Makers of bench mass spectrometers need a small oil vapour diffusion pump to hold high vacuum in the analyser. It hangs upright from the analyser's inlet flange. The instrument supplies the fan air, which blows front to back, the heater power and a 5 m³/h backing pump. The backing hose comes down from above on the right.

The analyser must stay clean: hot pump parts must not face it, and stray vapour must not leave insulating films on the ion source. The heater must switch off by itself if cooling fails, and the pump must signal when its boiler is hot. Users must be able to change the heater without opening the vacuum, and to take the jets out through the inlet for washing.

The maker is a vacuum equipment workshop. Its budget covers two large dedicated dies, and wiring is hand work.

| Target or limit | Value |
|---|---|
| Yearly volume | 1,500 |
| Works cost, without gauge and fluid | €450 at most |
| Inlet | KF50, bore 52.2 mm |
| Backing hose | fits a 19.05 mm tube |
| Backing gauge | convection type, 1/8 NPT, upright |
| Supply | 90 V, 4 A fuse, nine-way Universal MATE-N-LOK header |
| Speed for air | 40 l/s or more |
| Ultimate pressure | 5 × 10⁻⁶ mbar or less |
| Backing pressure tolerated | 0.3 mbar |
| Time to ready | 30 min at most |
| Cooling air | 50 m³/h, up to 35 °C |
| Helium leakage | 10⁻⁸ mbar l/s at most |
| Mass with fittings | 2.6 kg at most |
| Depth below inlet face | 210 mm at most |
| Reach to the right of inlet axis | 150 mm at most |
| Rigid parts above inlet face, right side | 60 mm at most |
| Sideways pull at hose end | 50 N |

# The design

**1. What the limits ask for**

The pump must boil a fluid at the bottom, condense it on an air-cooled wall and return it, all within 210 mm. The 4 A fuse allows 360 W at 90 V. I take 250 W, which draws 2.8 A. Air at 50 m³/h carries this away with a rise of about 16 K (250 W / 16 W/K).

The worst handling load is the hose pull. The hose end stands 155 mm above the side arm's axis, so 50 N gives 7.7 N·m there.

The fluid is 20 ml of polyphenyl ether. Silicone oils are cheaper, but their vapour leaves insulating films on an ion source.

**2. Two ring jets and an ejector within 210 mm**

The ring jets sit 38 mm apart and the pump is 182 mm deep. A third ring jet at the same spacing would make it 220 mm. An ejector aimed into the side arm gives the third stage at no extra height.

The throats are 90 mm² at the top, 113 mm² at the second jet and 28 mm² at the ejector. Each ring jet is fed by ports of more area than its throat: seven 5 mm holes give 137 mm² and twelve give 236 mm².

**3. Getting 250 W into a small pool**

A heater under a plain floor would work through about 22 cm², or 11 W/cm². I use a copper block with ten milled channels, which offers about 70 cm², or 3.6 W/cm². A 3/8 inch cartridge lies in a blind tube through the block. It stays in air and draws out forwards, so the vacuum stays shut. Its 28.6 mm cold end finishes within 1 mm of the block's front edge.

A two-piece spun shield surrounds the boiler, with 11 to 13 mm of air between it and the wall, to keep the fan from cooling it.

**4. A hot end and a cold end on one tube**

The body is 57.15 × 2.11 mm stainless tube. Between the fluid and the fins it conducts about 16 W (0.016 W/mm·K × 365 mm² × 170 K / 64 mm). Copper would carry about 370 W, more than the heater gives.

Cost settles the stock. A body turned from solid bar starts at 3.4 kg and ends at 0.44 kg.

Nine copper fins, 80 mm square and 1.2 mm thick, stand at 8.9 mm pitch. Each sheds about 28 W. Even if all of that flowed to the edge, copper would drop about 4 K and mild steel about 34 K. Aluminium would melt in the brazing furnace. Folded sides add surface along the air stream, and their tabs set the pitch.

**5. Keeping the analyser clean**

A cold cap sits in the flange bore above the hot jet cap. Its skirt reaches 1.5 mm below the jet cap's lip and hides it. Gas passes through three windows of 9.6 cm² in all. At 11.6 l/s per cm² they pass about 111 l/s, which leaves room for the 40 l/s target after the other losses.

The spring under the cold cap holds the jets down with 12.5 N (2.5 N/mm × 5 mm). If the jets lift, they meet the cap after 2 mm.

**6. The foreline turns upwards**

The arm leads to a small upright condenser, whose floor drains back through the arm's taper. A baffle shelf stops droplets below the outlet. Laid level beyond the condenser, the 100 mm hose adapter would reach 175 mm from the axis. Upright, the gauge is the widest part, at 130.5 mm.

The hose pull is hardest on the brazed joint between arm and condenser. If its whole lap were only the 1.2 mm wall, the shear would be 7,745 / (π × 8² × 1.2) = 32 MPa.

**7. Jets that come out through the inlet**

The jet stack is aluminium on one tie rod, with a spring that takes up its heat growth. Its widest part is 51.8 mm, for a 52.2 mm inlet. A pilot on the boiler floor centres it, and a slot astride the heater tube aims the ejector.

The mass limit rules out stainless here. The stack, cold cap and hose adapter hold more than 80 cm³, so stainless would add over 0.4 kg and bring the pump past 2.7 kg.

**8. Two switches and one plug**

A thermostat on the upper fins opens the live lead at 130 °C. Another, on a bracket brazed to the boiler wall, closes at 140 °C and signals ready. Its leads are spot welded, since solder would soften there. The plug's empty middle column parts the supply from the signal. An earth lead ends on its own stud.

**Making, with two dies**

- Eight fins per pump, 12,000 a year: progressive die. This is the first large tool.
- Inlet clamp halves, 3,000 a year: die cast in A380 with a slide for the groove. This is the second.
- Bottom fin: turret punched and folded, as a third die is outside the budget.
- Body: stock tube with turned ends and fin seat, and milled cross holes.
- Boiler floor, flanges, arm, condenser, heater tube, jets, rings and adapter: turned, then drilled or milled where needed.
- Side plate and switch bracket: laser cut, the bracket then folded, with swaged M3 bushes, since 1.9 mm of plate holds under four turns.
- Shield: spun, then notched and drilled.
- Vacuum joints and fins: one furnace heat with silver-copper filler, which costs less labour than welding each joint. Turned joints have about 0.05 mm a side.
- Bought: cartridge, thermostats, gauge, foreline clamp, O-rings, plug, retaining ring and fasteners.

**Assembly**

1. Set the floor in the body and push the heater tube through both. Lower the shield cover and tack it.
2. Add the bracket, side arm, fins from the bottom up, side plate, inlet flange and condenser. A jig holds the arm flush with the bore and the condenser upright.
3. Braze, weld on the earth stud, clean and leak test.
4. Build the jet stack on its rod and lower it in. Add the spring, cold cap and retaining ring.
5. Fit the shield cup, cartridge, set screw and thermostats.
6. Lay the harness on from outside. Fasten the earth first, then the switch leads, splice and plug. Test earth and insulation.
7. Fit the inlet seal and clamp. Seal the gauge into the adapter and clamp that to the foreline. Pour in the fluid before the inlet is closed.

**Check against the brief**

| Target | Verdict |
|---|---|
| 1,500 a year | Met by the processes chosen; two large dies |
| €450 | Not costed; stock tube, one furnace heat and a bought foreline clamp serve it |
| Inlet, hose, gauge | Met: KF50 with 52.2 mm bore, 19.05 mm tube, 1/8 NPT with the gauge upright |
| Supply | Met: 2.8 A on a 4 A fuse, matching plug |
| Speed | To be tested with the baffle; estimate without it 45 to 50 l/s |
| Ultimate pressure | To be tested |
| Backing pressure | To be tested; estimate 0.5 mbar |
| Time to ready | To be tested; estimate 10 to 20 min |
| Cooling air | To be tested; fins estimated at up to 118 °C |
| Leakage | To be tested on every pump |
| Mass | 2.3 kg so far; to be checked with the baffle and the boiler cut-out |
| Depth | Met: 182 mm; the baffle may add up to 28 mm |
| Reach to the right | Met: 130.5 mm |
| Height above inlet | Met: 52 mm |
| Hose pull | To be tested; 32 MPa worked at the worst braze |
| Heater change, jets out through inlet | Met |
| No hot parts facing the analyser | Missed in part: the jet cap is hidden, but the second jet's bell shows through the cold cap's windows, and so does the lower chimney's shoulder, past the bell's rim. A baffle that is cooled by the wall and lifts out must take the windows' place and block that view. To hold 40 l/s it must pass about 85 l/s (1 / (1/40 − 1/45 + 1/111)), likely only in a neck wider than the bore; this has to be worked out, with 28 mm of depth to spare |
| Cut-out and ready signal | Fitted; trip points to be tested |

**Trade-offs I accept**

- Neither switch notices a dry boiler. The instrument must switch the heater off if high vacuum does not come. That can be too late to prevent burns or fire, so a capillary cut-out must also open the heater's live lead, with its bulb low on the boiler wall and its switch outside the shield; its trip point has to be tested.
- The cooling cut-out sits only about 12 K above the hottest estimate for the fins. Whether it trips in 35 °C air has to be tested; if it does, the fins need more surface or the thermostat a higher setting.
- Changing the heater means cutting a splice and fitting a new one, and changing one contact in the plug.
- The plug can be drawn only about 20 mm forward, so the header must lie within that reach.
- The gauge reads truly only below about 1 mbar.

**Open points**

The model that follows has neither of these yet, and both hold up its release:

- Baffle that hides the bell and the lower chimney
- Cut-out for a dry boiler

design.py (build123d, millimetres) builds the pieces and their assembly, and ends with product, the parts list, where each made piece names the folder of its shop programs. Its other words: bodies: what moves as one, the first standing still; joins: how the copies of a body hold; joints: a tree, each at 0 in the pose drawn; after: joints that move first; holds_by: the pair that keeps a setting, or hand, or load; flexible: thin and springy; springs: their two ends; order: each copy with the way it comes from, and how far; show: about six seconds of the product at work; set: formed after fitting; comes_out: pulls right out; along: threaded on before the wire is fixed; part_of: the larger machine; in_place: wound, tied or threaded where it sits; yearly: how many are made in a year; spec: the ratings, loads, sizes and flows of such a product; harnesses: wires and cables with their ends, holds and runs, cut to length; fills: oil, gas, sand, potting or vacuum in a vessel, not drawn. Part 1 of 2:

FILE: design.py
"""Air-cooled oil vapour diffusion pump: KF50 inlet, KF16 foreline, 90 V 250 W, 20 ml of fluid."""
from math import cos, radians, sin, sqrt, tan

from build123d import *


# Clamp flanges, ISO 2861
KF_RIM, KF_SLOPE, KF_GROOVE = 3, tan(radians(15)), 9.8
KF_WEB, KF_LIP, CORD = 3.9, 2, 5  # the web stops the O-ring's squeeze at 22 %
KF50_D, KF50_BORE, KF50_ORING = 75, 52.2, 55
KF16_D, KF16_RECESS, KF16_DEEP, KF16_ORING = 30, 17.2, 2.5, 18
M3, M3_CORE, M3_CLEAR = 3, 2.5, 3.4
SLIP, TUBE_PLAY = 0.1, 0.4  # play on the diameter of a spigot, and of raw tube

# Body, furnace brazed in one heat
BODY_D, INLET_Z = 57.15, 182
BODY_BORE, BODY_Z, FIN_SEAT = 52.93, 4, 56.6  # 14 gauge wall, turned true under the fins
PLATE_T, FLOOR_T, END_SEAT = 1.9, 3, 55
FLANGE_H, FLANGE_SOCKET, HUB_D = 13, 4, 57
CLIP_D, CLIP_BORE, CLIP_T, CLIP_GROOVE, CLIP_DOWN = 53.8, 49, 1, 1.1, 3  # retaining ring, under the KF50 face
LEAD_IN = tan(radians(20))  # where the jet stack passes the flange
BODY_H = INLET_Z - FLANGE_H + FLANGE_SOCKET - BODY_Z
FLOOR_Z = BODY_Z + FLOOR_T

# Finned block on the boiler floor, measured from the floor's top
BLOCK_D, BLOCK_H, PILOT_D, PILOT_H = 47.3, 16, 48.5, 1.5
CHANNEL_W, CHANNEL_PITCH, CHANNELS, CHANNEL_X = 3.97, 8, 5, 10

# Heater tube: a ribbed nose outside, a neck that stops on the body, and a well through the block
HEATER_Z, HEATER_Y, NOSE_D, NOSE_L = 15, -54, 20, 11
MOUTH_D, MOUTH_DEEP = 16, 1
RIB_PITCH, RIB_COUNT, RIB_GAP, RIB_DEEP = 1.5, 6, 0.6, 0.3
WELL_D, WELL_NECK, WELL_L, WELL_DEEP = 12.5, 14, 76, 72
WELL_BORE, CARTRIDGE_D, CARTRIDGE_L = 9.525, 9.45, 69.85  # 3/8 x 2 3/4 inch cartridge
GRUB_AT = 8  # on the cartridge's cold end, behind its seal

# Radiation shield
SHIELD_T, SHIELD_R = 1.21, 7
COVER_D, COVER_Z, COVER_H = 85, 39.5, 27.5
CUP_D, CUP_H = COVER_D - 2 * SHIELD_T - 0.3, 27
SHIELD_SCREW_Z, SHIELD_SCREWS = 19.5, (45, 135, 225, 315)
SHIELD_NOTCH, SHIELD_PILOT, SHIELD_CLEAR = WELL_NECK + 0.6, 2.4, 3.2

# Fins
FIN_W, FIN_T, FIN_SIDE = 80, 1.21, 8.4
FIN_TOP, FIN_PITCH, FIN_COUNT = 167, 8.9, 9
FIN_BORE, COLLAR_H = FIN_SEAT + SLIP, 3
FIN_BOTTOM = FIN_TOP - (FIN_COUNT - 1) * FIN_PITCH
TAB_Y, TAB_W, SLOT_W, SLOT_DEEP = 33, 5, 5.4, 3.2
TOE_L, TOE_ANGLE = 7, 45
NOTCH_Y, NOTCH_W, NOTCH_DEEP = -24.5, 8, 6.5
RELIEF_W, RELIEF_DEEP = 17, 4

# Switch plates and half-inch disc thermostats
SIDE_H, COOL_Z = 47, 145
BRACKET_W, BRACKET_H, BRACKET_Z = 45.5, 40.5, 40.5
BRACKET_X = -BODY_D / 2 - PLATE_T
BRACKET_LEG = -BRACKET_X - sqrt((BODY_D / 2) ** 2 - (BRACKET_W / 2 - PLATE_T) ** 2)
READY_Y, READY_Z = 14.4, 62.5
BUSH_D, BUSH_HEAD = 4.2, 6
BUSH_BODY, BUSH_L = 5.5, PLATE_T + 2.3
SWITCH_PITCH, SWITCH_EAR, SWITCH_CAP, SWITCH_H = 24, 0.5, 4.5, 9
TAG_GAP, TAG_L, TAG_T = 6.5, 11, 0.8
EARTH_D, EARTH_L, EARTH_Y, EARTH_Z, LOCK_T = 4, 6, 1, 46, 0.5

# Side arm and backing condenser
FORE_X, FORE_Z = 62.5, 130
ARM_Z, ARM_D, ARM_SHOULDER, ARM_NECK = 79, 22, 48, 16
ARM_ROOT, ARM_MOUTH, FORE_BORE = 24, 18.5, 10
ARM_SPIGOT, ARM_SEAT = 20, 27.8  # its shoulder stands on a spot face
POT_D, POT_Z, POT_H = 25.4, 69.5, 46
LID_Z, LID_T, NECK_D = POT_Z + POT_H, 2, 14
POT_BORE, STEM_D, STEM_L = 23, 16, 16
SHELF_T, WINDOW_H = 3, 10.5

# Adapter for 3/4 inch hose, and the gauge in its 1/8 NPT port
ADAPTER_Z, ADAPTER_H = FORE_Z + KF_WEB, 100
HOSE_D, HOSE_BORE = 19.05, 15
BOSS_D, BOSS_Z, BOSS_H = 30, 10.5, 20
STOP_D, STOP_Z, STOP_H = 25, 71, 2.7
PORT_Z = BOSS_Z + BOSS_H / 2
NPT_D, NPT_PITCH, NPT_TAPER = 10.2, 25.4 / 27, 1 / 16  # 1/8-27 NPT at the port's mouth, ASME B1.20.1
PORT_FACE_D, PORT_FACE_X = 12, 13.7  # spot face under the sealant
NPT_MEAN = round(NPT_D - (PORT_FACE_X - HOSE_BORE / 2) / 2 * NPT_TAPER, 1)  # a taper thread is listed by its size at mid length
GAUGE_X, GAUGE_D, GAUGE_UP, GAUGE_DOWN = 50.5, 29, 40, 34
NIPPLE_X, NIPPLE_L, GAUGE_STEM, GAUGE_SEAM = 7.8, 12.2, 12.7, 33.5

# Jet stack, each piece measured from its own foot
SKIRT_D, SKIRT_BORE, SKIRT_H = 51.8, 48.8, 53
LEDGE_D, LEDGE_Z = 36, 54
CHIMNEY_D, CHIMNEY_BORE, CHIMNEY_H = 35, 26, 123
SPIGOT_D, SPIGOT_H, SEAT = 31, 7.5, 2
BELL_D, BELL_DEEP, BELL_THROAT, BELL_CONE, FLARE_R, FLARE_H = 46, 15, 1, 5, 25, 34
RISER_D, RISER_BORE, RISER_H = 17, 14, 52
CAP_D, CAP_DEEP, CAP_H, CAP_THROAT, CAP_CONE = 27, 14, 24, 1.5, 4
CAP_THREAD, CAP_DRILL, KNOB_D, KNOB_Z = 5.5, 7.5, 8.4, 17
PORT_D, PORT_DOWN, RETURN_Z = 5, 4.7, 4
UPPER_PORTS, LOWER_PORTS, RETURN_PORTS = 7, 12, 3  # above the throats that they feed, and of more area
NOZZLE_D, NOZZLE_L, NOZZLE_THROAT, NOZZLE_TAIL = 13, 9, 6, 9.4
NOZZLE_X, NOZZLE_SEAT, NOZZLE_SHANK, SPOT_D = 16, 11, 4.3, 14.5
BAR_D, BAR_W, ROD_L, ROD_IN = LEDGE_D - 1, 9, 128, 4.5
SPRING_D, SPRING_WIRE, SPRING_COILS, SPRING_FREE, SPRING_L = 6, 0.8, 6, 12.5, 10  # as set when three threads pass the nut
EJECTOR_Z = ARM_Z - FLOOR_Z
BELL_Z = FLOOR_Z + CHIMNEY_H - BELL_DEEP
CAP_Z = BELL_Z + RISER_H - CAP_DEEP
BAR_Z = FLOOR_Z + LEDGE_Z - PLATE_T
SPRING_Z = BAR_Z - SPRING_L

# Cold cap, measured from the top of its rim, and the spring under it
COLD_RIM_D, COLD_RIM_H, COLD_D, COLD_BORE, COLD_DEEP = 52, 4, 31.4, 29.4, 26.5
CROWN_D, CROWN_H, POCKET_D, POCKET_Z = 16, 2.5, 11.5, 1
WINDOWS, WINDOW_R, WINDOW_W, WINDOW_ARC = 3, 20.2, 8.6, 86
HOLD_D, HOLD_WIRE, HOLD_COILS, HOLD_FREE = 11, 1, 3.5, 14
COLD_Z = INLET_Z - CLIP_DOWN - CLIP_T
HOLD_Z = CAP_Z + KNOB_Z
HOLD_L = COLD_Z + POCKET_Z - HOLD_Z

# Inlet clamp
CLAMP_D, CLAMP_BORE, CLAMP_ROOT, CLAMP_H = 91.5, 60, 79.5, 20
CLAMP_GAP, CLAMP_TURN, DRAFT = 0.8, 5, 2
EASE, EASE_ARC = 0.7, 55  # the flanks stand back at the ends of each half, so that it shuts over a new seal
HINGE_Y, HINGE_W, KNUCKLE_R, KNUCKLE_PLAY = -48, 14, 6, 0.5
LUG_W, LUG_Y, FORK = 15, 63, 7
PIN_X, PIN_Y, PIN_D = 8, 55, 5
BOLT_D, BOLT_PITCH, BOLT_L, EYE_D, EYE_W, WASHER_T = 5, 0.8, 40, 12, 6, 1

# Foreline clamp
BAND_D, BAND_BORE, BAND_T, BAND_TURN = 37, 22, 1.5, -15
EAR_X, EAR_Y, EAR_BOLT, EAR_HOLE = 29, 9, 22.5, 5.4
PIVOT_X, PIVOT_D, PIVOT_R, PIVOT_H, PIVOT_LUG = -17.4, 2, 2.2, 12.8, 1.4

# Wiring
VOLTS, WATTS = 90, 250
HEATER_AMPS, SIGNAL_AMPS = round(WATTS / VOLTS, 1), 0.1
PLUG_PITCH, PLUG_W, PLUG_BODY, PLUG_SILO = 6.35, 20.5, 15, 12.5  # mates with a 9-way Universal MATE-N-LOK header
CAVITY_D, CAVITY_DEEP = 4.8, 3  # down to the contacts' insulation grips
SPLICE_D, SPLICE_BORE, SPLICE_SKIRT, SPLICE_DEEP, SPLICE_STUB = 6.6, 5.6, 7, 6, 11
LEAD_GAP = 4.4  # where the leads leave the heater
SOLDER_LAP, BARREL_Z, EARTH_TURN = 5, 1.6, -8
LOOP_BORE, LOOP_T, LOOP_W, LOOP_MOUTH, JAW_L, JAW_BITE = 4, 0.3, 4, 2, 6, 0.02  # edge clip
LOOP_R = LOOP_BORE / 2 + LOOP_T

UP = (Align.CENTER, Align.CENTER, Align.MIN)
DOWN = (Align.CENTER, Align.CENTER, Align.MAX)


def kf_back(rim_d, d):
    """Thickness of a clamp flange at the diameter d."""
    return KF_RIM + (rim_d - d) / 2 * KF_SLOPE


def kf_groove(rim_d, bore, root, wall=0):
    """Half section of the room inside a clamp, grown by wall."""
    mouth, floor = (KF_GROOVE / 2 + (rim_d - d) / 2 * KF_SLOPE + wall for d in (bore, root))
    return [(0, -mouth), (bore / 2, -mouth), (root / 2, -floor), (root / 2, floor), (bore / 2, mouth), (0, mouth)]


def npt(x):
    """Major diameter of the gauge's thread at x from the adapter's axis."""
    return NPT_D - (PORT_FACE_X - x) * NPT_TAPER


def drill_point(d, angle=118):
    return d / 2 / tan(radians(angle / 2))


def section(outside, inside=()):
    """Half section from two (radius, height) contours that both run upward."""
    with BuildSketch(Plane.XZ) as half:
        Polygon(*outside, *reversed(inside), align=None)
    return half.sketch


def radial(r, z, angles):
    """Places on a round wall, facing outward."""
    return [Rot(0, 0, a) * Pos(r, 0, z) * Rot(0, 90, 0) for a in angles]


def spaced(count):
    return [360 / count * (i + 0.5) for i in range(count)]


BODY_OUT = [(BODY_D / 2, 0), (BODY_D / 2, FIN_BOTTOM - FIN_T - COLLAR_H - BODY_Z), (FIN_SEAT / 2, FIN_BOTTOM - FIN_T - COLLAR_H - BODY_Z),
            (FIN_SEAT / 2, BODY_H - FLANGE_SOCKET - 1.5), ((END_SEAT - SLIP) / 2, BODY_H - FLANGE_SOCKET), ((END_SEAT - SLIP) / 2, BODY_H)]
BODY_IN = [(END_SEAT / 2, 0), (END_SEAT / 2, FLOOR_T), (BODY_BORE / 2, FLOOR_T), (BODY_BORE / 2, BODY_H)]


def make_body_tube():
    with BuildPart() as body:  # the fins slide over a lead-in, down to a shoulder
        revolve(section(BODY_OUT, BODY_IN), Axis.Z)
        for d, r, z, angle in ((WELL_D, 0, HEATER_Z, -90), (ARM_SPIGOT, 0, ARM_Z, 0), (ARM_D, ARM_SEAT, ARM_Z, 0)):
            with Locations(radial(r, z - BODY_Z, [angle])):
                Cylinder(d / 2, BODY_D, align=UP, mode=Mode.SUBTRACT)
    return body.part


FLOOR_OUT = [((END_SEAT - SLIP) / 2, -FLOOR_T), ((END_SEAT - SLIP) / 2, 0), (PILOT_D / 2, 0), (PILOT_D / 2, PILOT_H),
             (BLOCK_D / 2, PILOT_H), (BLOCK_D / 2, BLOCK_H)]


def make_boiler_floor():
    with BuildPart() as floor:  # its fins spread the heat into the fluid, and its pilot centres the jet stack
        revolve(section(FLOOR_OUT, [(0, -FLOOR_T), (0, BLOCK_H)]), Axis.Z)
        with BuildSketch(Plane.XY.offset(PILOT_H)), GridLocations(2 * CHANNEL_X + BLOCK_D, CHANNEL_PITCH, 2, CHANNELS):
            SlotCenterToCenter(BLOCK_D, CHANNEL_W)
        extrude(amount=BLOCK_H, mode=Mode.SUBTRACT)
        with Locations(radial(0, HEATER_Z - FLOOR_Z, [-90])):
            Hole(WELL_D / 2)
    return floor.part


WELL_OUT = [((WELL_D - SLIP) / 2 - 0.5, -WELL_L), ((WELL_D - SLIP) / 2, 0.5 - WELL_L), ((WELL_D - SLIP) / 2, HEATER_Y + BODY_D / 2),
            (WELL_NECK / 2, HEATER_Y + BODY_D / 2), (WELL_NECK / 2, -NOSE_L), (NOSE_D / 2, -NOSE_L), (NOSE_D / 2, -0.5), (NOSE_D / 2 - 0.5, 0)]
RIBS = [-RIB_PITCH * (i + 1) - RIB_GAP for i in range(RIB_COUNT)]


def make_heater_tube():
    with BuildPart() as tube:
        revolve(section(WELL_OUT, [(0, -WELL_L), (0, -WELL_DEEP - drill_point(WELL_BORE, 140)), (WELL_BORE / 2, -WELL_DEEP),
                                   (WELL_BORE / 2, 0)]), Axis.Z)
        Cylinder(MOUTH_D / 2, MOUTH_DEEP, align=DOWN, mode=Mode.SUBTRACT)
        with BuildSketch(Plane.XZ), Locations([(NOSE_D / 2, z) for z in RIBS]):
            Rectangle(2 * RIB_DEEP, RIB_GAP, align=(Align.CENTER, Align.MIN))
        revolve(axis=Axis.Z, mode=Mode.SUBTRACT)
        with Locations(radial(0, -GRUB_AT, [90])):
            Cylinder(M3 / 2, NOSE_D, align=UP, mode=Mode.SUBTRACT)
    return tube.part


FLANGE_OUT = [(HUB_D / 2, -FLANGE_H), (HUB_D / 2, -kf_back(KF50_D, HUB_D)), (KF50_D / 2, -KF_RIM), (KF50_D / 2, 0)]
FLANGE_IN = [(END_SEAT / 2, -FLANGE_H), (END_SEAT / 2, FLANGE_SOCKET - FLANGE_H), (BODY_BORE / 2, FLANGE_SOCKET - FLANGE_H),
             (KF50_BORE / 2, FLANGE_SOCKET - FLANGE_H + (BODY_BORE - KF50_BORE) / 2 / LEAD_IN), (KF50_BORE / 2, 0)]


def make_inlet_flange():
    with BuildPart() as flange:  # KF50 flange; its hub carries the brazed lap below the clamp
        revolve(section(FLANGE_OUT, FLANGE_IN), Axis.Z)
        with Locations((0, 0, -CLIP_DOWN)):
            Cylinder(CLIP_D / 2, CLIP_GROOVE, align=DOWN, mode=Mode.SUBTRACT)
    return flange.part


ARM_OUT = [((ARM_SPIGOT - SLIP) / 2, ARM_ROOT), ((ARM_SPIGOT - SLIP) / 2, ARM_SEAT), ((ARM_D - SLIP) / 2, ARM_SEAT),
           ((ARM_D - SLIP) / 2, ARM_SHOULDER - 3), (ARM_D / 2 - 1.5, ARM_SHOULDER), ((ARM_NECK - SLIP) / 2, ARM_SHOULDER),
           ((ARM_NECK - SLIP) / 2, FORE_X)]
ARM_IN = [(ARM_MOUTH / 2, ARM_ROOT), (FORE_BORE / 2, FORE_X - 8), (FORE_BORE / 2, FORE_X)]


def make_side_arm():
    with BuildPart() as arm:
        revolve(section(ARM_OUT, ARM_IN), Axis.Z)
        Cylinder(BODY_BORE / 2, 2 * ARM_D, rotation=(0, 90, 0), mode=Mode.SUBTRACT)  # coped flush with the body's bore
    return arm.part


DRAIN_Z = ARM_Z - FORE_BORE / 2 - POT_Z
POT_OUT = [(POT_D / 2 - 0.4, 0), (POT_D / 2, 0.4), (POT_D / 2, POT_H)]


def make_condenser_pot():
    with BuildPart() as pot:  # the floor slopes down to the side arm's bore
        revolve(section(POT_OUT, [(0, 0), (0, DRAIN_Z), (POT_BORE / 2, DRAIN_Z + drill_point(POT_BORE)), (POT_BORE / 2, POT_H)]), Axis.Z)
        with Locations(radial(0, ARM_Z - POT_Z, [180])):
            Cylinder(ARM_NECK / 2, POT_D, align=UP, mode=Mode.SUBTRACT)
    return pot.part


HEAD_H = FORE_Z - LID_Z
HEAD_BELOW = [(STEM_D / 2, -STEM_L), (STEM_D / 2, -SEAT), ((POT_BORE - SLIP) / 2, -SEAT), ((POT_BORE - SLIP) / 2, 0),
              (POT_D / 2 - 0.3, 0), (POT_D / 2 - 0.3, LID_T)]
HEAD_NECK = [(NECK_D / 2, LID_T), (NECK_D / 2, HEAD_H - kf_back(KF16_D, NECK_D)), (KF16_D / 2, HEAD_H - KF_RIM)]


def make_condenser_head():
    with BuildPart() as head:  # KF16 flange over a baffle shelf
        revolve(section(HEAD_BELOW + HEAD_NECK + [(KF16_D / 2, HEAD_H)], [(0, -STEM_L), (0, HEAD_H)]), Axis.Z)
        with Locations((0, 0, HEAD_H)):
            CounterBoreHole(FORE_BORE / 2, KF16_RECESS / 2, KF16_DEEP, HEAD_H + STEM_L - SHELF_T)
        with Locations((-STEM_D / 2, 0, SHELF_T - STEM_L)):
            Box(STEM_D, STEM_D, WINDOW_H, align=UP, mode=Mode.SUBTRACT)  # window, turned away from the arm's jet
    return head.part


def fin(tab_end):
    """A plate with a drawn collar and two folded sides, whose tabs stand in the slots of the fin below."""
    with BuildPart() as plate:
        with BuildSketch(Plane.XZ):
            RectangleRounded(FIN_W, FIN_W, 2 * FIN_T, align=(Align.CENTER, Align.MAX))
            with Locations((0, -FIN_T)):
                RectangleRounded(FIN_W - 2 * FIN_T, FIN_W, FIN_T, align=(Align.CENTER, Align.MAX), mode=Mode.SUBTRACT)
        extrude(amount=FIN_W / 2, both=True)
        with BuildSketch(Plane.YZ):
            Rectangle(FIN_W, 2 * FIN_SIDE)
            with GridLocations(2 * TAB_Y, 0, 2, 1):
                Rectangle(TAB_W, 2 * tab_end)
        extrude(amount=FIN_W, both=True, mode=Mode.INTERSECT)
        with GridLocations(FIN_W, 2 * TAB_Y, 2, 2):
            Box(2 * SLOT_DEEP, SLOT_W, 2 * SLOT_DEEP, mode=Mode.SUBTRACT)
        with BuildSketch():
            with Locations((-FIN_W / 2, NOTCH_Y)):
                SlotOverall(2 * NOTCH_DEEP, NOTCH_W)  # clears the switch's rivet bushes
            with Locations((FIN_W / 2, 0)):
                RectangleRounded(2 * RELIEF_DEEP, RELIEF_W, FIN_T)  # clears the side arm
        extrude(amount=-FIN_PITCH, mode=Mode.SUBTRACT)
        Cylinder((FIN_BORE + FIN_T) / 2, FIN_T + COLLAR_H, align=DOWN)
        Hole(FIN_BORE / 2)
    return plate.part


def make_fin():
    return fin(FIN_PITCH + SLOT_DEEP)


def make_bottom_fin():
    with BuildPart() as toe:  # a spacing tab, bent inward as no fin lies below
        with BuildSketch(Plane.XZ.offset(TAB_Y)):
            with BuildLine():
                bend = CenterArc((FIN_W / 2 - 2 * FIN_T, -FIN_PITCH), 1.5 * FIN_T, 0, -TOE_ANGLE)
                Line(bend @ 1, bend @ 1 + (bend % 1) * TOE_L)
            trace(line_width=FIN_T)
        extrude(amount=TAB_W / 2, both=True)
    with BuildPart() as plate:
        add(fin(FIN_PITCH))
        with Locations([Rot(0, 0, a) * Pos(0, y) for a in (0, 180) for y in (0, 2 * TAB_Y)]):
            add(toe.part)
    return plate.part


SIDE_HOLES = [(-NOTCH_Y, COOL_Z - FIN_TOP + s * SWITCH_PITCH / 2) for s in (-1, 1)]


def make_side_plate():
    with BuildPart() as plate:
        Box(FIN_W, SIDE_H, PLATE_T, align=(Align.CENTER, Align.MAX, Align.MAX))
        with Locations(SIDE_HOLES):
            CounterSinkHole(BUSH_D / 2, BUSH_HEAD / 2, PLATE_T, 90)
    return plate.part


BUSHES = [(x, READY_Z - BRACKET_Z + s * SWITCH_PITCH / 2) for x in (READY_Y, -READY_Y) for s in (-1, 1)]


def make_switch_bracket():
    with BuildPart() as bracket:
        with BuildSketch(Plane.XZ):
            RectangleRounded(BRACKET_W, BRACKET_W, 2 * PLATE_T, align=(Align.CENTER, Align.MAX))
            offset(amount=-PLATE_T, mode=Mode.SUBTRACT)
            Rectangle(BRACKET_W, 2 * BRACKET_LEG, mode=Mode.INTERSECT)
        extrude(amount=-BRACKET_H)
        with Locations(BUSHES):
            CounterSinkHole(BUSH_D / 2, BUSH_HEAD / 2, PLATE_T, 90)
    return bracket.part


def shield(d, h, heater_z, screw_z, screw_d):
    """A spun pan, notched from its rim for the heater tube."""
    with BuildPart() as pan:
        Cylinder(d / 2, h, align=UP)
        fillet(pan.edges().sort_by(Axis.Z)[0], SHIELD_R)
        offset(amount=-SHIELD_T, openings=pan.faces().sort_by(Axis.Z)[-1])
        with Locations((0, -d / 2, heater_z - SHIELD_NOTCH / 2)):
            Box(SHIELD_NOTCH, 10, h, align=UP, mode=Mode.SUBTRACT)
        with Locations(radial(d / 2, screw_z, SHIELD_SCREWS)):
            Hole(screw_d / 2, 3)
    return pan.part


COVER = (COVER_D, COVER_H, COVER_Z - HEATER_Z, COVER_Z - SHIELD_SCREW_Z, SHIELD_CLEAR)
CUP = (CUP_D, CUP_H, HEATER_Z, SHIELD_SCREW_Z, SHIELD_PILOT)
COVER_HOLE = BODY_D + TUBE_PLAY


def make_shield_cover():
    with BuildPart() as cover:
        add(shield(*COVER))
        Hole(COVER_HOLE / 2)
    return cover.part


def make_shield_cup():
    return shield(*CUP)


CHIMNEY_OUT = [(SKIRT_D / 2, 0), (SKIRT_D / 2, SKIRT_H - 2), (SKIRT_D / 2 - 2 * LEAD_IN, SKIRT_H), (CHIMNEY_D / 2, SKIRT_H + 5),
               (CHIMNEY_D / 2, CHIMNEY_H - SPIGOT_H - 1), ((SPIGOT_D - SLIP) / 2, CHIMNEY_H - SPIGOT_H),
               ((SPIGOT_D - SLIP) / 2, CHIMNEY_H - 0.5), (SPIGOT_D / 2 - 0.5, CHIMNEY_H)]
CHIMNEY_IN = [(SKIRT_BORE / 2 + 0.5, 0), (SKIRT_BORE / 2, 0.5), (SKIRT_BORE / 2, LEDGE_Z - 5), (LEDGE_D / 2, LEDGE_Z - SEAT),
              (LEDGE_D / 2, LEDGE_Z), (CHIMNEY_BORE / 2 + 1, LEDGE_Z), (CHIMNEY_BORE / 2, LEDGE_Z + 2), (CHIMNEY_BORE / 2, CHIMNEY_H)]
KEY_SLOT = WELL_D + 0.5


def make_lower_chimney():
    with BuildPart() as chimney:
        revolve(section(CHIMNEY_OUT, CHIMNEY_IN), Axis.Z)
        with BuildSketch(Plane.XZ):  # straddles the heater tube, which aims the ejector
            SlotCenterToCenter(2 * (HEATER_Z - FLOOR_Z), KEY_SLOT, rotation=90)
        extrude(amount=SKIRT_D, mode=Mode.SUBTRACT)
        with Locations(radial(NOZZLE_X + 2, EJECTOR_Z, [0])):
            CounterBoreHole(NOZZLE_SEAT / 2, SPOT_D / 2, 2, NOZZLE_X)
        with Locations(radial(SPIGOT_D / 2, CHIMNEY_H - PORT_DOWN, spaced(LOWER_PORTS))):
            Hole(PORT_D / 2, 4)  # vapour to the second jet
        with Locations(radial(SKIRT_D / 2, RETURN_Z, spaced(RETURN_PORTS))):
            Hole(PORT_D / 2, 8)  # fluid back from the wall
    return chimney.part


NOZZLE_OUT = [(NOZZLE_SEAT / 2 + 0.02, -NOZZLE_SHANK), (NOZZLE_SEAT / 2 + 0.02, 0), (NOZZLE_D / 2, 0), (NOZZLE_D / 2, NOZZLE_L)]
NOZZLE_IN = [(NOZZLE_TAIL / 2, -NOZZLE_SHANK), (NOZZLE_THROAT / 2, -1), (NOZZLE_THROAT / 2, 0), (NOZZLE_D / 2 - 1, NOZZLE_L)]
NOZZLE_FLARE = [(NOZZLE_TAIL / 2, -4.5), (5.8, -5.4), (6.3, -4.7)]


def make_ejector_nozzle(tail=NOZZLE_FLARE):
    with BuildPart() as nozzle:  # 0.04 tight in the chimney, and flared behind its wall
        revolve(section(tail + NOZZLE_OUT, NOZZLE_IN), Axis.Z)
    return nozzle.part


BELL_OUT = [(BELL_D / 2, 0), (BELL_D / 2, 2), (CHIMNEY_D / 2 + 2, BELL_DEEP - 1)]
RISER_OUT = [((RISER_D - SLIP) / 2, FLARE_H), ((RISER_D - SLIP) / 2, RISER_H - 0.5), (RISER_D / 2 - 0.5, RISER_H)]
BELL_IN = [(BELL_D / 2 - 0.6, 0), (CHIMNEY_D / 2 + BELL_THROAT, BELL_CONE), (CHIMNEY_D / 2 + BELL_THROAT, BELL_DEEP - SEAT),
           (SPIGOT_D / 2, BELL_DEEP - SEAT), (SPIGOT_D / 2, BELL_DEEP), (CHIMNEY_BORE / 2, BELL_DEEP), (RISER_BORE / 2, BELL_DEEP + 6)]


def make_upper_chimney():
    with BuildPart() as chimney:  # its bell closes a gallery round the ports, and forms the second jet below it
        with BuildSketch(Plane.XZ):
            with BuildLine():
                Polyline(*RISER_OUT, (RISER_BORE / 2, RISER_H), *reversed(BELL_IN), *BELL_OUT)
                RadiusArc(BELL_OUT[-1], RISER_OUT[0], FLARE_R)
            make_face()
        revolve(axis=Axis.Z)
        with Locations(radial(RISER_D / 2, RISER_H - PORT_DOWN, spaced(UPPER_PORTS))):
            Hole(PORT_D / 2, 4)  # vapour to the first jet
    return chimney.part


CAP_OUT = [(CAP_D / 2, 0), (CAP_D / 2, 5), (CAP_D / 2 - 2, KNOB_Z), (KNOB_D / 2, KNOB_Z), (KNOB_D / 2, CAP_H - 0.5), (KNOB_D / 2 - 0.5, CAP_H)]
CAP_IN = [(CAP_D / 2 - 0.6, 0), (RISER_D / 2 + CAP_THROAT, CAP_CONE), (RISER_D / 2 + CAP_THROAT, CAP_DEEP - SEAT),
          (RISER_D / 2, CAP_DEEP - SEAT), (RISER_D / 2, CAP_DEEP)]


def make_jet_cap():
    with BuildPart() as cap:  # forms the first jet; closed toward the inlet, its hole vents down the thread into the riser
        revolve(section(CAP_OUT, CAP_IN + [(0, CAP_DEEP), (0, CAP_H)]), Axis.Z)
        Cylinder(M3_CORE / 2, CAP_DEEP + CAP_DRILL, align=UP, mode=Mode.SUBTRACT)
        Cylinder(M3 / 2, CAP_DEEP + CAP_THREAD, align=UP, mode=Mode.SUBTRACT)
    return cap.part


COLD_OUT = [(COLD_D / 2, -COLD_DEEP), (COLD_D / 2, -COLD_RIM_H), (COLD_RIM_D / 2, -COLD_RIM_H), (COLD_RIM_D / 2, 0), (CROWN_D / 2, 0),
            (CROWN_D / 2, CROWN_H)]
COLD_IN = [(COLD_BORE / 2, -COLD_DEEP), (COLD_BORE / 2, -COLD_RIM_H), (POCKET_D / 2, -COLD_RIM_H), (POCKET_D / 2, POCKET_Z)]


def make_cold_cap():
    with BuildPart() as cap:  # cooled by the wall: hides the hot jet cap from the inlet, and holds the stack down
        revolve(section(COLD_OUT, COLD_IN + [(0, POCKET_Z), (0, CROWN_H)]), Axis.Z)
        with BuildSketch():
            with BuildLine(mode=Mode.PRIVATE):
                arc = CenterArc((0, 0), WINDOW_R, -WINDOW_ARC / 2, WINDOW_ARC)
            for angle in spaced(WINDOWS):
                SlotArc(arc, WINDOW_W, rotation=angle)
        extrude(amount=-COLD_RIM_H, mode=Mode.SUBTRACT)
    return cap.part


def make_cap_spring():
    with BuildPart() as spring:  # presses the stack on the boiler floor
        Cylinder(HOLD_D / 2, HOLD_L, align=UP)
        Hole(HOLD_D / 2 - HOLD_WIRE)
    return spring.part


def make_cross_bar():
    with BuildPart() as bar:
        Cylinder(BAR_D / 2, PLATE_T, align=UP)
        Box(BAR_W, 2 * BAR_D, PLATE_T, align=UP, mode=Mode.INTERSECT)
        Hole(M3_CLEAR / 2)
    return bar.part


def make_rod_spring():
    with BuildPart() as spring:  # takes up the hot stack's growth against the tie rod
        Cylinder(SPRING_D / 2, SPRING_L, align=UP)
        Hole(SPRING_D / 2 - SPRING_WIRE)
    return spring.part


RING_H = KF_WEB / 2 + KF_LIP
OUTER_RING_D, OUTER_COLLAR, OUTER_SEAT = 78.5, KF50_D + 0.3, KF50_ORING + 2 * CORD
OUTER_RING_IN = [(OUTER_SEAT / 2, 0), (OUTER_SEAT / 2 - 0.4, KF_WEB / 2), (OUTER_COLLAR / 2, KF_WEB / 2), (OUTER_COLLAR / 2, RING_H)]
INNER_RING_OUT = [(KF16_ORING / 2, 0), (KF16_ORING / 2 + 0.5, KF_WEB / 2), (KF16_RECESS / 2 - SLIP, KF_WEB / 2),
                  (KF16_RECESS / 2 - SLIP, RING_H)]


def make_inlet_ring():
    with BuildPart() as ring:  # KF50 outer ring
        revolve(section([(OUTER_RING_D / 2, 0), (OUTER_RING_D / 2, RING_H)], OUTER_RING_IN), Axis.Z)
        mirror(about=Plane.XY)
    return ring.part


def make_foreline_ring():
    with BuildPart() as ring:  # KF16 ring
        revolve(section(INNER_RING_OUT, [(HOSE_BORE / 2, 0), (HOSE_BORE / 2, RING_H)]), Axis.Z)
        mirror(about=Plane.XY)
    return ring.part


ADAPTER_FOOT = [(KF16_D / 2, 0), (KF16_D / 2, KF_RIM), (HOSE_D / 2, kf_back(KF16_D, HOSE_D)), (HOSE_D / 2, BOSS_Z),
                (BOSS_D / 2 - 0.5, BOSS_Z), (BOSS_D / 2, BOSS_Z + 0.5)]
ADAPTER_WAIST = [(BOSS_D / 2, BOSS_Z + BOSS_H - 0.5), (BOSS_D / 2 - 0.5, BOSS_Z + BOSS_H), (HOSE_D / 2, BOSS_Z + BOSS_H),
                 (HOSE_D / 2, STOP_Z), (STOP_D / 2, STOP_Z)]
ADAPTER_END = [(STOP_D / 2, STOP_Z + STOP_H), (HOSE_D / 2, STOP_Z + STOP_H), (HOSE_D / 2, ADAPTER_H - 1.3), (HOSE_D / 2 - 0.8, ADAPTER_H)]


def make_hose_adapter():
    with BuildPart() as adapter:  # KF16 flange at its foot
        revolve(section(ADAPTER_FOOT + ADAPTER_WAIST + ADAPTER_END, [(HOSE_BORE / 2, 0), (HOSE_BORE / 2, ADAPTER_H)]), Axis.Z)
        Cylinder(KF16_RECESS / 2, KF16_DEEP, align=UP, mode=Mode.SUBTRACT)
        with Locations(radial(PORT_FACE_X, PORT_Z, [0])):
            Cone(npt(0) / 2, NPT_D / 2, PORT_FACE_X, align=DOWN, mode=Mode.SUBTRACT)  # 1/8 NPT
            Cylinder(PORT_FACE_D / 2, BOSS_D, align=UP, mode=Mode.SUBTRACT)
    return adapter.part


def clamp_hollow():
    """What the die's slide forms: bore, KF50 clamp groove, the gaps between the knuckles, and the fork."""
    slope, level = tan(radians(DRAFT)), CLAMP_H / 4
    with BuildPart() as hollow:
        for ease, start, arc in ((0, 0, 360), (EASE, 90 - EASE_ARC, 180 + 2 * EASE_ARC)):
            with BuildSketch(Plane.XZ.rotated((0, 0, start))) as groove:
                Polygon(*kf_groove(KF50_D, CLAMP_BORE, CLAMP_ROOT, ease), align=None)
                fillet(groove.vertices().group_by(Axis.X)[-1], 0.6)
            revolve(axis=Axis.Z, revolution_arc=arc)
        Cylinder(CLAMP_BORE / 2, CLAMP_H)
        reach, half = KNUCKLE_R + KNUCKLE_PLAY, (level + KNUCKLE_PLAY) / 2
        with BuildSketch(Plane.YZ.offset(-reach)):
            with Locations((HINGE_Y, level / 2), (HINGE_Y, -1.5 * level)):
                Rectangle(2 * reach * (1 + slope), 2 * (half + reach * slope))
        extrude(amount=2 * reach, taper=DRAFT)
        fillet(hollow.edges().filter_by(lambda e: e.center().Y < -CLAMP_ROOT / 2 and e.center().X > -1), 0.6)
        with BuildSketch(Plane.YZ):
            with Locations((CLAMP_D / 2, 0)):
                RectangleRounded(LUG_Y - CLAMP_D / 2 + 3, FORK + 2 * PIN_X * slope, 1.2, align=(Align.MIN, Align.CENTER))
        extrude(amount=LUG_W + 1, taper=DRAFT)
    return hollow.part


def clamp_casting():
    with BuildPart() as half:
        with BuildSketch() as plan:
            Circle(CLAMP_D / 2)
            Polygon((0, HINGE_Y - KNUCKLE_R), (HINGE_W - 3, HINGE_Y - KNUCKLE_R), (HINGE_W + 3, -CLAMP_ROOT / 2), (0, 0), align=None)
            Rectangle(LUG_W, LUG_Y, align=(Align.MIN, Align.MIN))
            split(bisect_by=Plane.YZ.offset(CLAMP_GAP))
            fillet(plan.vertices().filter_by(lambda v: v.X > PIN_X), 2)
        extrude(amount=CLAMP_H / 2, taper=DRAFT)
        with Locations((0, HINGE_Y)):
            Cone(KNUCKLE_R, KNUCKLE_R - CLAMP_H / 2 * tan(radians(DRAFT)), CLAMP_H / 2, align=UP)
        with BuildSketch(Plane.XY.offset(CLAMP_H / 2)):  # a sunk panel, and two lines along the rim
            for inner, outer, angle in ((32.5, 40, 28), (41.5, 42.3, 66), (43.3, 44.1, 66)):
                with BuildLine():
                    arcs = [CenterArc((0, 0), r, -angle, 2 * angle) for r in (inner, outer)]
                    for end in (0, 1):
                        Line(arcs[0] @ end, arcs[1] @ end)
                make_face()
        extrude(amount=-0.3, mode=Mode.SUBTRACT)
        mirror(about=Plane.XY)
        add(clamp_hollow(), mode=Mode.SUBTRACT)
    return half.part


CLAMP_PINS = [(0, HINGE_Y), (PIN_X, PIN_Y)]


def make_clamp_half():
    with BuildPart() as half:
        add(clamp_casting())
        with Locations(CLAMP_PINS):
            Hole((PIN_D + SLIP) / 2)
    return half.part


# Bought parts
def make_retaining_ring():
    with BuildPart() as ring:  # with two eyes for the pliers
        with BuildSketch():
            Circle(CLIP_D / 2)
            Circle(CLIP_BORE / 2, mode=Mode.SUBTRACT)
            Rectangle(CLIP_D, 10, align=(Align.MIN, Align.CENTER), mode=Mode.SUBTRACT)
            with PolarLocations(CLIP_BORE / 2 - 0.7, 2, -17, 68):
                Circle(2)
                Circle(0.8, mode=Mode.SUBTRACT)
        extrude(amount=CLIP_T)
    return ring.part


def make_clamp_rivet():
    with BuildPart() as rivet:
        with BuildSketch(Plane.XZ):
            with Locations((0, CLAMP_H / 2)):
                Ellipse(4.3, 1.2)
                Rectangle(5, 2, align=(Align.MIN, Align.MIN), mode=Mode.INTERSECT)
        revolve(axis=Axis.Z)
        mirror(about=Plane.XY)
        Cylinder(PIN_D / 2, CLAMP_H)
    return rivet.part


def make_eye_bolt():
    with BuildPart() as bolt:
        Cylinder(EYE_D / 2, EYE_W)
        fillet(bolt.edges().filter_by(GeomType.CIRCLE), 2)
        Cylinder(BOLT_D / 2, BOLT_L, align=UP, rotation=(0, -90, 0))
        Hole((PIN_D + SLIP) / 2)
    return bolt.part


def make_wing_nut():
    with BuildPart() as nut:
        Cone(5, 4, 6.5, align=UP)
        with BuildSketch(Plane.XZ):
            with Locations((8.3, 8.8)):
                Circle(4.2)
            Polygon((3.3, 0.8), (4.6, 0.8), (11.3, 6), (4.7, 10.8), (3.3, 6.5), align=None)
            mirror(about=Plane.YZ)
        extrude(amount=1, both=True)
        Hole(BOLT_D / 2)
    return nut.part


def washer(bore, d, t):
    with BuildPart() as ring:
        Cylinder(d / 2, t, align=UP)
        Hole(bore / 2)
    return ring.part


def o_ring(bore):
    with BuildPart() as ring:
        Torus((bore + CORD) / 2, CORD / 2)
    return ring.part


def pin(d, length):
    with BuildPart() as rod:
        Cylinder(d / 2, length, align=DOWN)
    return rod.part


def make_nut(d, flats, height):
    with BuildPart() as nut:
        with BuildSketch():
            RegularPolygon(flats / 2, 6, major_radius=False)
        extrude(amount=height)
        Hole(d / 2)
    return nut.part


def make_switch_screw():
    with BuildPart() as screw:
        Cylinder(2.8, 2.4, align=UP)
        fillet(screw.edges().sort_by(Axis.Z)[-1], 1.3)
        with Locations((0, 0, 2.4)):
            for turn in (0, 90):
                Box(3, 0.7, 2.6, rotation=(0, 0, turn), mode=Mode.SUBTRACT)
        Cylinder(M3 / 2, 4, align=DOWN)
    return screw.part


def make_shield_screw():
    with BuildPart() as screw:
        Cylinder(2.75, 1.8, align=UP)
        fillet(screw.edges().sort_by(Axis.Z)[-1], 0.8)
        with Locations((0, 0, 1.8)):
            Box(6, 0.8, 1.8, mode=Mode.SUBTRACT)
        Cylinder(2.9 / 2, 6.5, align=DOWN)
    return screw.part


def make_heater_screw():
    with BuildPart() as screw:
        Cylinder(M3 / 2, 5, align=DOWN)
        with BuildSketch():
            RegularPolygon(0.75, 6, major_radius=False)
        extrude(amount=-2, mode=Mode.SUBTRACT)
    return screw.part


def make_rivet_bush():
    with BuildPart() as bush:  # its serrated shoulder bites the back of the plate, and its spigot is swaged flush
        Cone(BUSH_D / 2, BUSH_HEAD / 2, (BUSH_HEAD - BUSH_D) / 2, align=DOWN)
        Cylinder(BUSH_D / 2, PLATE_T, align=DOWN)
        with Locations((0, 0, -PLATE_T)):
            Cylinder(BUSH_BODY / 2, BUSH_L - PLATE_T, align=DOWN)
        Hole(M3 / 2)
    return bush.part


def make_earth_tag():
    with BuildPart() as tag:
        Cylinder(4, TAG_T, align=UP)
        Box(TAG_L, 3, TAG_T, align=(Align.MIN, Align.CENTER, Align.MIN))
        with Locations(Pos(TAG_L, 0, BARREL_Z) * Rot(0, -90, 0)):
            Cylinder(1.5, 5, align=UP)
        Hole(4.3 / 2)
    return tag.part


def make_switch_cap():
    with BuildPart() as cap:
        with BuildSketch():
            Circle(8.5)
            SlotCenterToCenter(SWITCH_PITCH, 6.5, rotation=90)
            Polygon((7.6, 3.7), (2.9, 13.4), (-2.9, 13.4), (-7.6, 3.7), align=None)
            mirror(about=Plane.XZ)
        extrude(amount=SWITCH_EAR)
        Cylinder(8, SWITCH_CAP, align=UP)
        with GridLocations(0, SWITCH_PITCH, 1, 2):
            Hole(M3_CLEAR / 2)
    return cap.part


def make_switch():
    with BuildPart() as switch:
        with Locations((0, 0, SWITCH_CAP)):
            Cylinder(7.4, SWITCH_H - SWITCH_CAP, align=UP)
        with Locations((TAG_L / 2 - 1, 0, SWITCH_H)), GridLocations(0, TAG_GAP, 1, 2):
            Box(TAG_L + 2, 3.5, TAG_T, align=UP)
        with Locations((0, 0, SWITCH_H)), GridLocations(0, TAG_GAP, 1, 2):
            Cylinder(1.1, 1.3, align=UP)
    return switch.part


def make_tag_sleeve():
    with BuildPart() as sleeve:  # covers a live tag and the end of its lead
        with BuildSketch(Plane.YZ.offset(-3)), Locations((0, SWITCH_H + TAG_T / 2)):
            RectangleRounded(4.9, 3.2, 1)
            Rectangle(3.45, 1.8, mode=Mode.SUBTRACT)
        extrude(amount=TAG_L + 5)
        Box(15, 15, SWITCH_H, align=UP, mode=Mode.SUBTRACT)
    return sleeve.part


def make_plug():
    with BuildPart() as plug:
        with BuildSketch():
            RectangleRounded(PLUG_W, PLUG_W, 2.5)
        extrude(amount=PLUG_BODY)
        with BuildSketch(Plane.XY.offset(PLUG_BODY)):
            with GridLocations(PLUG_PITCH, PLUG_PITCH, 3, 3):
                Circle(2.7)
            with Locations((-PLUG_PITCH - 1.35, PLUG_PITCH), (-PLUG_PITCH - 1.35, -PLUG_PITCH), (PLUG_PITCH + 1.35, 0)):
                Rectangle(2.7, 5.4)  # polarising flats
            with GridLocations(PLUG_PITCH, PLUG_PITCH, 3, 3):
                Circle(1.9, mode=Mode.SUBTRACT)
        extrude(amount=PLUG_SILO)
        with BuildSketch():  # ears for a strain relief
            Rectangle(14, PLUG_W + 8)
            with GridLocations(0, PLUG_W + 2.4, 1, 2):
                Rectangle(6, 2, mode=Mode.SUBTRACT)
        extrude(amount=2)
        with BuildSketch(Plane.XZ):  # side latches
            with Locations((PLUG_W / 2, PLUG_BODY)):
                Polygon((0, -3), (1.8, -3), (1.8, -11), (3.6, -11), (3, -8), (3, 9), (2.2, 9), (1, 6.5), (1.8, 6.5), (1.8, -1), (0, -1), align=None)
            mirror(about=Plane.YZ)
        extrude(amount=4.5, both=True)
        with GridLocations(PLUG_PITCH, PLUG_PITCH, 3, 3):
            Cylinder(CAVITY_D / 2, CAVITY_DEEP, align=UP, mode=Mode.SUBTRACT)
    return plug.part


def make_splice():
    with BuildPart() as splice:  # both leads enter its skirt, and are crimped in its tip
        Cylinder(SPLICE_D / 2, SPLICE_SKIRT, align=UP)
        Cylinder(1.7, 16, align=UP)
        chamfer(splice.edges().group_by(Axis.Z)[-1], 0.5)
        Cylinder(SPLICE_BORE / 2, SPLICE_DEEP, align=UP, mode=Mode.SUBTRACT)
    return splice.part


def make_edge_clip():
    with BuildPart() as clip:  # its jaws grip the fin's side, and the sleeved leads snap into its loop
        with BuildSketch():
            Circle(LOOP_R)
            Circle(LOOP_BORE / 2, mode=Mode.SUBTRACT)
            Rectangle(LOOP_MOUTH, LOOP_R, align=(Align.CENTER, Align.MIN), mode=Mode.SUBTRACT)
            with Locations((LOOP_R, 0)):
                Rectangle(LOOP_T, NOTCH_W / 2, align=Align.MAX)
            with Locations((LOOP_R + FIN_T / 2, -NOTCH_W / 2 - JAW_L)):
                Rectangle(FIN_T + 2 * LOOP_T, JAW_L + LOOP_T, align=(Align.CENTER, Align.MIN))
                Rectangle(FIN_T - 2 * JAW_BITE, JAW_L, align=(Align.CENTER, Align.MIN), mode=Mode.SUBTRACT)
        extrude(amount=LOOP_W / 2, both=True)
    return clip.part


def make_gauge():
    with BuildPart() as gauge:  # a sealed unit with its sensing wire inside
        with Locations((GAUGE_X, 0, GAUGE_UP)):
            Cylinder(GAUGE_D / 2, GAUGE_UP + GAUGE_DOWN + 6, align=DOWN)
            fillet(gauge.edges().sort_by(Axis.Z)[-1], 3)
            Cone(2.5, 0.8, 2.5, align=UP)
        with Locations(radial(NIPPLE_X + NIPPLE_L, 0, [0])):
            Cylinder(GAUGE_STEM / 2, GAUGE_D, align=UP)
            chamfer(gauge.edges().sort_by(Axis.X)[0], 0.8)
        with Locations(radial(PORT_FACE_X, 0, [0])):
            Cylinder((NPT_D - SLIP) / 2, NIPPLE_L, align=UP)  # 1/8 NPT: its flanks wedge, and its crests stand clear
            Cone((npt(NIPPLE_X) - SLIP) / 2, (NPT_D - SLIP) / 2, PORT_FACE_X - NIPPLE_X, align=DOWN)
            Cylinder(3, 2 * (GAUGE_SEAM - PORT_FACE_X), mode=Mode.SUBTRACT)
        with Locations(radial(GAUGE_SEAM, 0, [0])):
            Torus(GAUGE_STEM / 2 + 0.6, 1, mode=Mode.SUBTRACT)  # seam of the stem
    return gauge.part


def make_sealant():
    with BuildPart() as bead:
        with Locations(radial(BOSS_D / 2 - 4, 0, [0])):
            Cone(7.5, NPT_D / 2 + 1, 6, align=UP)
            Cylinder((NPT_D - SLIP) / 2 + 0.02, BOSS_D, mode=Mode.SUBTRACT)
        Cylinder(BOSS_D / 2, BOSS_H, mode=Mode.SUBTRACT)
    return bead.part

def make_gauge_base():
    with BuildPart() as base:
        Cylinder(16.5, 6, align=DOWN)
        with Locations((0, 0, -6)):
            Cylinder(17.5, 18, align=DOWN)
        fillet(base.edges().filter_by(GeomType.CIRCLE), 0.4)
        Cylinder(GAUGE_D / 2, 6, align=DOWN, mode=Mode.SUBTRACT)
        with Locations((0, 0, -12)):
            Cylinder(15.5, 13, align=DOWN, mode=Mode.SUBTRACT)
            with PolarLocations(7, 5):
                Cylinder(0.8, 9, align=DOWN)  # contact pins
    return base.part


def band_half(lug_z):
    """One pressed half of a KF16 clamp, with two hinge lugs."""
    with BuildPart() as half:
        for wall, mode in ((BAND_T, Mode.ADD), (0, Mode.SUBTRACT)):
            with BuildPart(mode=mode) as form:
                contour = kf_groove(KF16_D, BAND_BORE, BAND_D - 2 * (BAND_T - wall), wall)
                revolve(section(contour), Axis.Z)
                fillet(form.edges().filter_by(GeomType.CIRCLE).sort_by(SortBy.RADIUS)[-2:], 0.4 + wall)
                with BuildSketch(Plane.YZ):
                    RectangleRounded(2 * (EAR_Y - BAND_T + wall), KF_GROOVE + 2 * wall, 0.4 + wall)
                extrude(amount=EAR_X)
        Hole(BAND_BORE / 2)
        split(bisect_by=Plane.XZ.offset(1))
        with Locations((PIVOT_X, 0)):
            Hole(PIVOT_R + 0.3)
        with BuildSketch(Plane.XY.offset(lug_z), Plane.XY.offset(-lug_z)), Locations((PIVOT_X, 0)):
            Circle(PIVOT_R)
            Polygon((PIVOT_R, 0), (-PIVOT_R, 0), (-PIVOT_R, -1), (PIVOT_R, -9), align=None)
            Circle((PIVOT_D + SLIP) / 2, mode=Mode.SUBTRACT)
        extrude(amount=PIVOT_LUG / 2, both=True)
    return half.part


def make_foreline_clamp():
    with BuildPart() as half:
        add(band_half((PIVOT_H - PIVOT_LUG) / 2))
        with Locations(Pos(EAR_BOLT, 0) * Rot(90, 0, 0)):
            Hole(EAR_HOLE / 2)
    return half.part


def make_foreline_jaw():
    with BuildPart() as half:  # its forked ear swings off the bolt
        add(band_half((PIVOT_H - 3 * PIVOT_LUG) / 2 - SLIP))
        with BuildSketch(Plane.XZ), Locations((EAR_X, 0)):
            SlotCenterToCenter(2 * (EAR_X - EAR_BOLT), EAR_HOLE)
        extrude(amount=BAND_D, mode=Mode.SUBTRACT)
    return half.part


def make_foreline_hinge():
    with BuildPart() as rivet:
        with Locations((0, 0, PIVOT_H / 2)):
            Cone(1.7, 1.2, 0.6, align=UP)
        mirror(about=Plane.XY)
        Cylinder(PIVOT_D / 2, PIVOT_H)
    return rivet.part


def make_foreline_bolt():
    with BuildPart() as bolt:
        with BuildSketch(Plane.XZ):
            Ellipse(5.1, 2.4)
            Rectangle(6, 3, align=(Align.MIN, Align.MIN), mode=Mode.INTERSECT)
        revolve(axis=Axis.Z)
        Cylinder(2.72, 2, align=DOWN)  # a ribbed neck keeps it from turning
        Cylinder(2.5, 30, align=DOWN)
    return bolt.part


def make_foreline_nut():
    with BuildPart() as nut:
        with BuildSketch(Plane.XZ):
            Polygon((0, 2), (5, 2), (11.3, 8), (11.3, 16), (7.5, 16), (4, 9), (0, 9), align=None)
            mirror(about=Plane.YZ)
        extrude(amount=2.5, both=True)
        fillet(nut.edges(), 0.9)
        Cylinder(5.5, 9, align=UP)
        Hole(2.5)
    return nut.part


# Places
LEFT = Plane((0, 0, 0), x_dir=(0, -1, 0), z_dir=(-1, 0, 0)).location
AT_HEATER = Pos(0, HEATER_Y, HEATER_Z) * Rot(90, 0, 0)
AT_BRACKET = Pos(BRACKET_X, 0, BRACKET_Z) * LEFT
AT_SIDE = Pos(-FIN_W / 2 - PLATE_T, 0, FIN_TOP) * LEFT
AT_COOL = Pos(-FIN_W / 2 - PLATE_T, NOTCH_Y, COOL_Z) * LEFT
AT_READY = Pos(BRACKET_X, -READY_Y, READY_Z) * LEFT
AT_EARTH = Pos(BRACKET_X, EARTH_Y, EARTH_Z) * LEFT
AT_EARTH_TAG = AT_EARTH * Rot(0, 0, EARTH_TURN)  # its lead passes under the ready switch's screw
AT_CLAMP = Pos(0, 0, INLET_Z + KF_WEB / 2) * Rot(0, 0, CLAMP_TURN)
AT_WASHER = AT_CLAMP * Pos(FORK / 2 * tan(radians(DRAFT)) - LUG_W, PIN_Y) * Rot(0, -90, 0)
AT_BAND = Pos(FORE_X, 0, FORE_Z + KF_WEB / 2) * Rot(0, 0, BAND_TURN)
AT_RED_NUT = AT_BAND * Pos(EAR_BOLT, EAR_Y) * Rot(-90, 0, 0)
AT_GAUGE = Pos(FORE_X, 0, ADAPTER_Z + PORT_Z)
AT_PLUG = Pos(32, -66, 80) * Rot(0, 0, -6) * Rot(90, 0, 4)
AT_SPLICE = Pos(30.5, -43, 67) * Rot(0, 62, 0)
AT_EDGE_CLIP = Pos(-FIN_W / 2 - LOOP_R, NOTCH_Y, FIN_BOTTOM - SLOT_DEEP - LOOP_W / 2)


def point(place, x=0, y=0, z=0):
    return list((place * Pos(x, y, z)).position)


def way(place, x=0, y=0, z=0):
    return list((place * Pos(x, y, z)).position - place.position)


def contact(number):
    """Back of the plug's contact 1 to 9, counted in rows from the top left of its face."""
    row, column = divmod(number - 1, 3)
    return point(AT_PLUG, (column - 1) * PLUG_PITCH, (1 - row) * PLUG_PITCH, CAVITY_DEEP)


def terminal(switch, side=0, lap=0):
    return point(switch, TAG_L - lap, side * TAG_GAP / 2, SWITCH_H + TAG_T / 2)


def covered(cover, *via):
    return {"via": list(via), "cover": cover}


def dressed(start, length, end, *bends, **cover):
    """Stiff leads, bent by hand in one smooth curve, which they keep."""
    curve = Spline(bends)
    steps = round(curve.length / 4)
    return {"via": [start, length, *[list(curve @ (i / steps)) for i in range(steps + 1)], end], "dressed": True, **cover}


def copies(name, count, first=1):
    return [f"{name}-{i}" for i in range(first, first + count)]


def put(names, direction, travel):
    return {"put": [names] if isinstance(names, str) else names, "from": direction, "travel": travel}


if __name__ == "__main__":
    plain_fin, clamp_half = make_fin(), make_clamp_half()
    assembly = Compound(children=[
        Pos(0, 0, BODY_Z) * make_body_tube(),  # Body tube-1
        Pos(0, 0, FLOOR_Z) * make_boiler_floor(),  # Boiler floor-1
        AT_HEATER * make_heater_tube(),  # Heater tube-1
        Pos(0, 0, INLET_Z) * make_inlet_flange(),  # Inlet flange-1
        Pos(0, 0, ARM_Z) * Rot(0, 90, 0) * make_side_arm(),  # Side arm-1
        Pos(FORE_X, 0, POT_Z) * make_condenser_pot(),  # Condenser pot-1
        Pos(FORE_X, 0, LID_Z) * make_condenser_head(),  # Condenser head-1
        Pos(0, 0, FIN_BOTTOM) * make_bottom_fin(),  # Bottom fin-1
        *[Pos(0, 0, FIN_TOP - i * FIN_PITCH) * plain_fin for i in reversed(range(FIN_COUNT - 1))],  # Fin
        AT_SIDE * make_side_plate(),  # Side plate-1
        AT_BRACKET * make_switch_bracket(),  # Switch bracket-1
        *[at * Pos(x, y) * make_rivet_bush() for at, holes in ((AT_BRACKET, BUSHES), (AT_SIDE, SIDE_HOLES)) for x, y in holes],  # Rivet bush
        Pos(0, 0, COVER_Z) * Rot(0, 180, 0) * make_shield_cover(),  # Shield cover-1
        Location() * make_shield_cup(),  # Shield cup-1
        *[place * make_shield_screw() for place in radial(COVER_D / 2, SHIELD_SCREW_Z, SHIELD_SCREWS)],  # Shield screw
        Pos(0, 0, FLOOR_Z) * make_lower_chimney(),  # Lower chimney-1
        Pos(NOZZLE_X, 0, ARM_Z) * Rot(0, 90, 0) * make_ejector_nozzle(),  # Ejector nozzle-1
        Pos(0, 0, BELL_Z) * make_upper_chimney(),  # Upper chimney-1
        Pos(0, 0, CAP_Z) * make_jet_cap(),  # Jet cap-1
        Pos(0, 0, BAR_Z) * make_cross_bar(),  # Cross bar-1
        Pos(0, 0, CAP_Z + CAP_DEEP + ROD_IN) * pin(M3, ROD_L),  # Tie rod-1
        Pos(0, 0, SPRING_Z) * make_rod_spring(),  # Rod spring-1
        Pos(0, 0, SPRING_Z - 0.5) * washer(3.2, 7, 0.5),  # Rod washer-1
        Pos(0, 0, SPRING_Z - 0.5) * Rot(180, 0, 0) * make_nut(M3, 5.5, 3.7),  # Rod nut-1
        Pos(0, 0, HOLD_Z) * make_cap_spring(),  # Cap spring-1
        Pos(0, 0, COLD_Z) * make_cold_cap(),  # Cold cap-1
        Pos(0, 0, COLD_Z) * make_retaining_ring(),  # Retaining ring-1
        AT_HEATER * Pos(0, 0, -MOUTH_DEEP) * pin(CARTRIDGE_D, CARTRIDGE_L),  # Cartridge heater-1
        Pos(0, HEATER_Y + GRUB_AT, HEATER_Z + CARTRIDGE_D / 2 + 5) * make_heater_screw(),  # Set screw-1
        AT_COOL * make_switch_cap(),  # Cooling switch cap-1
        AT_COOL * make_switch(),  # Cooling switch-1
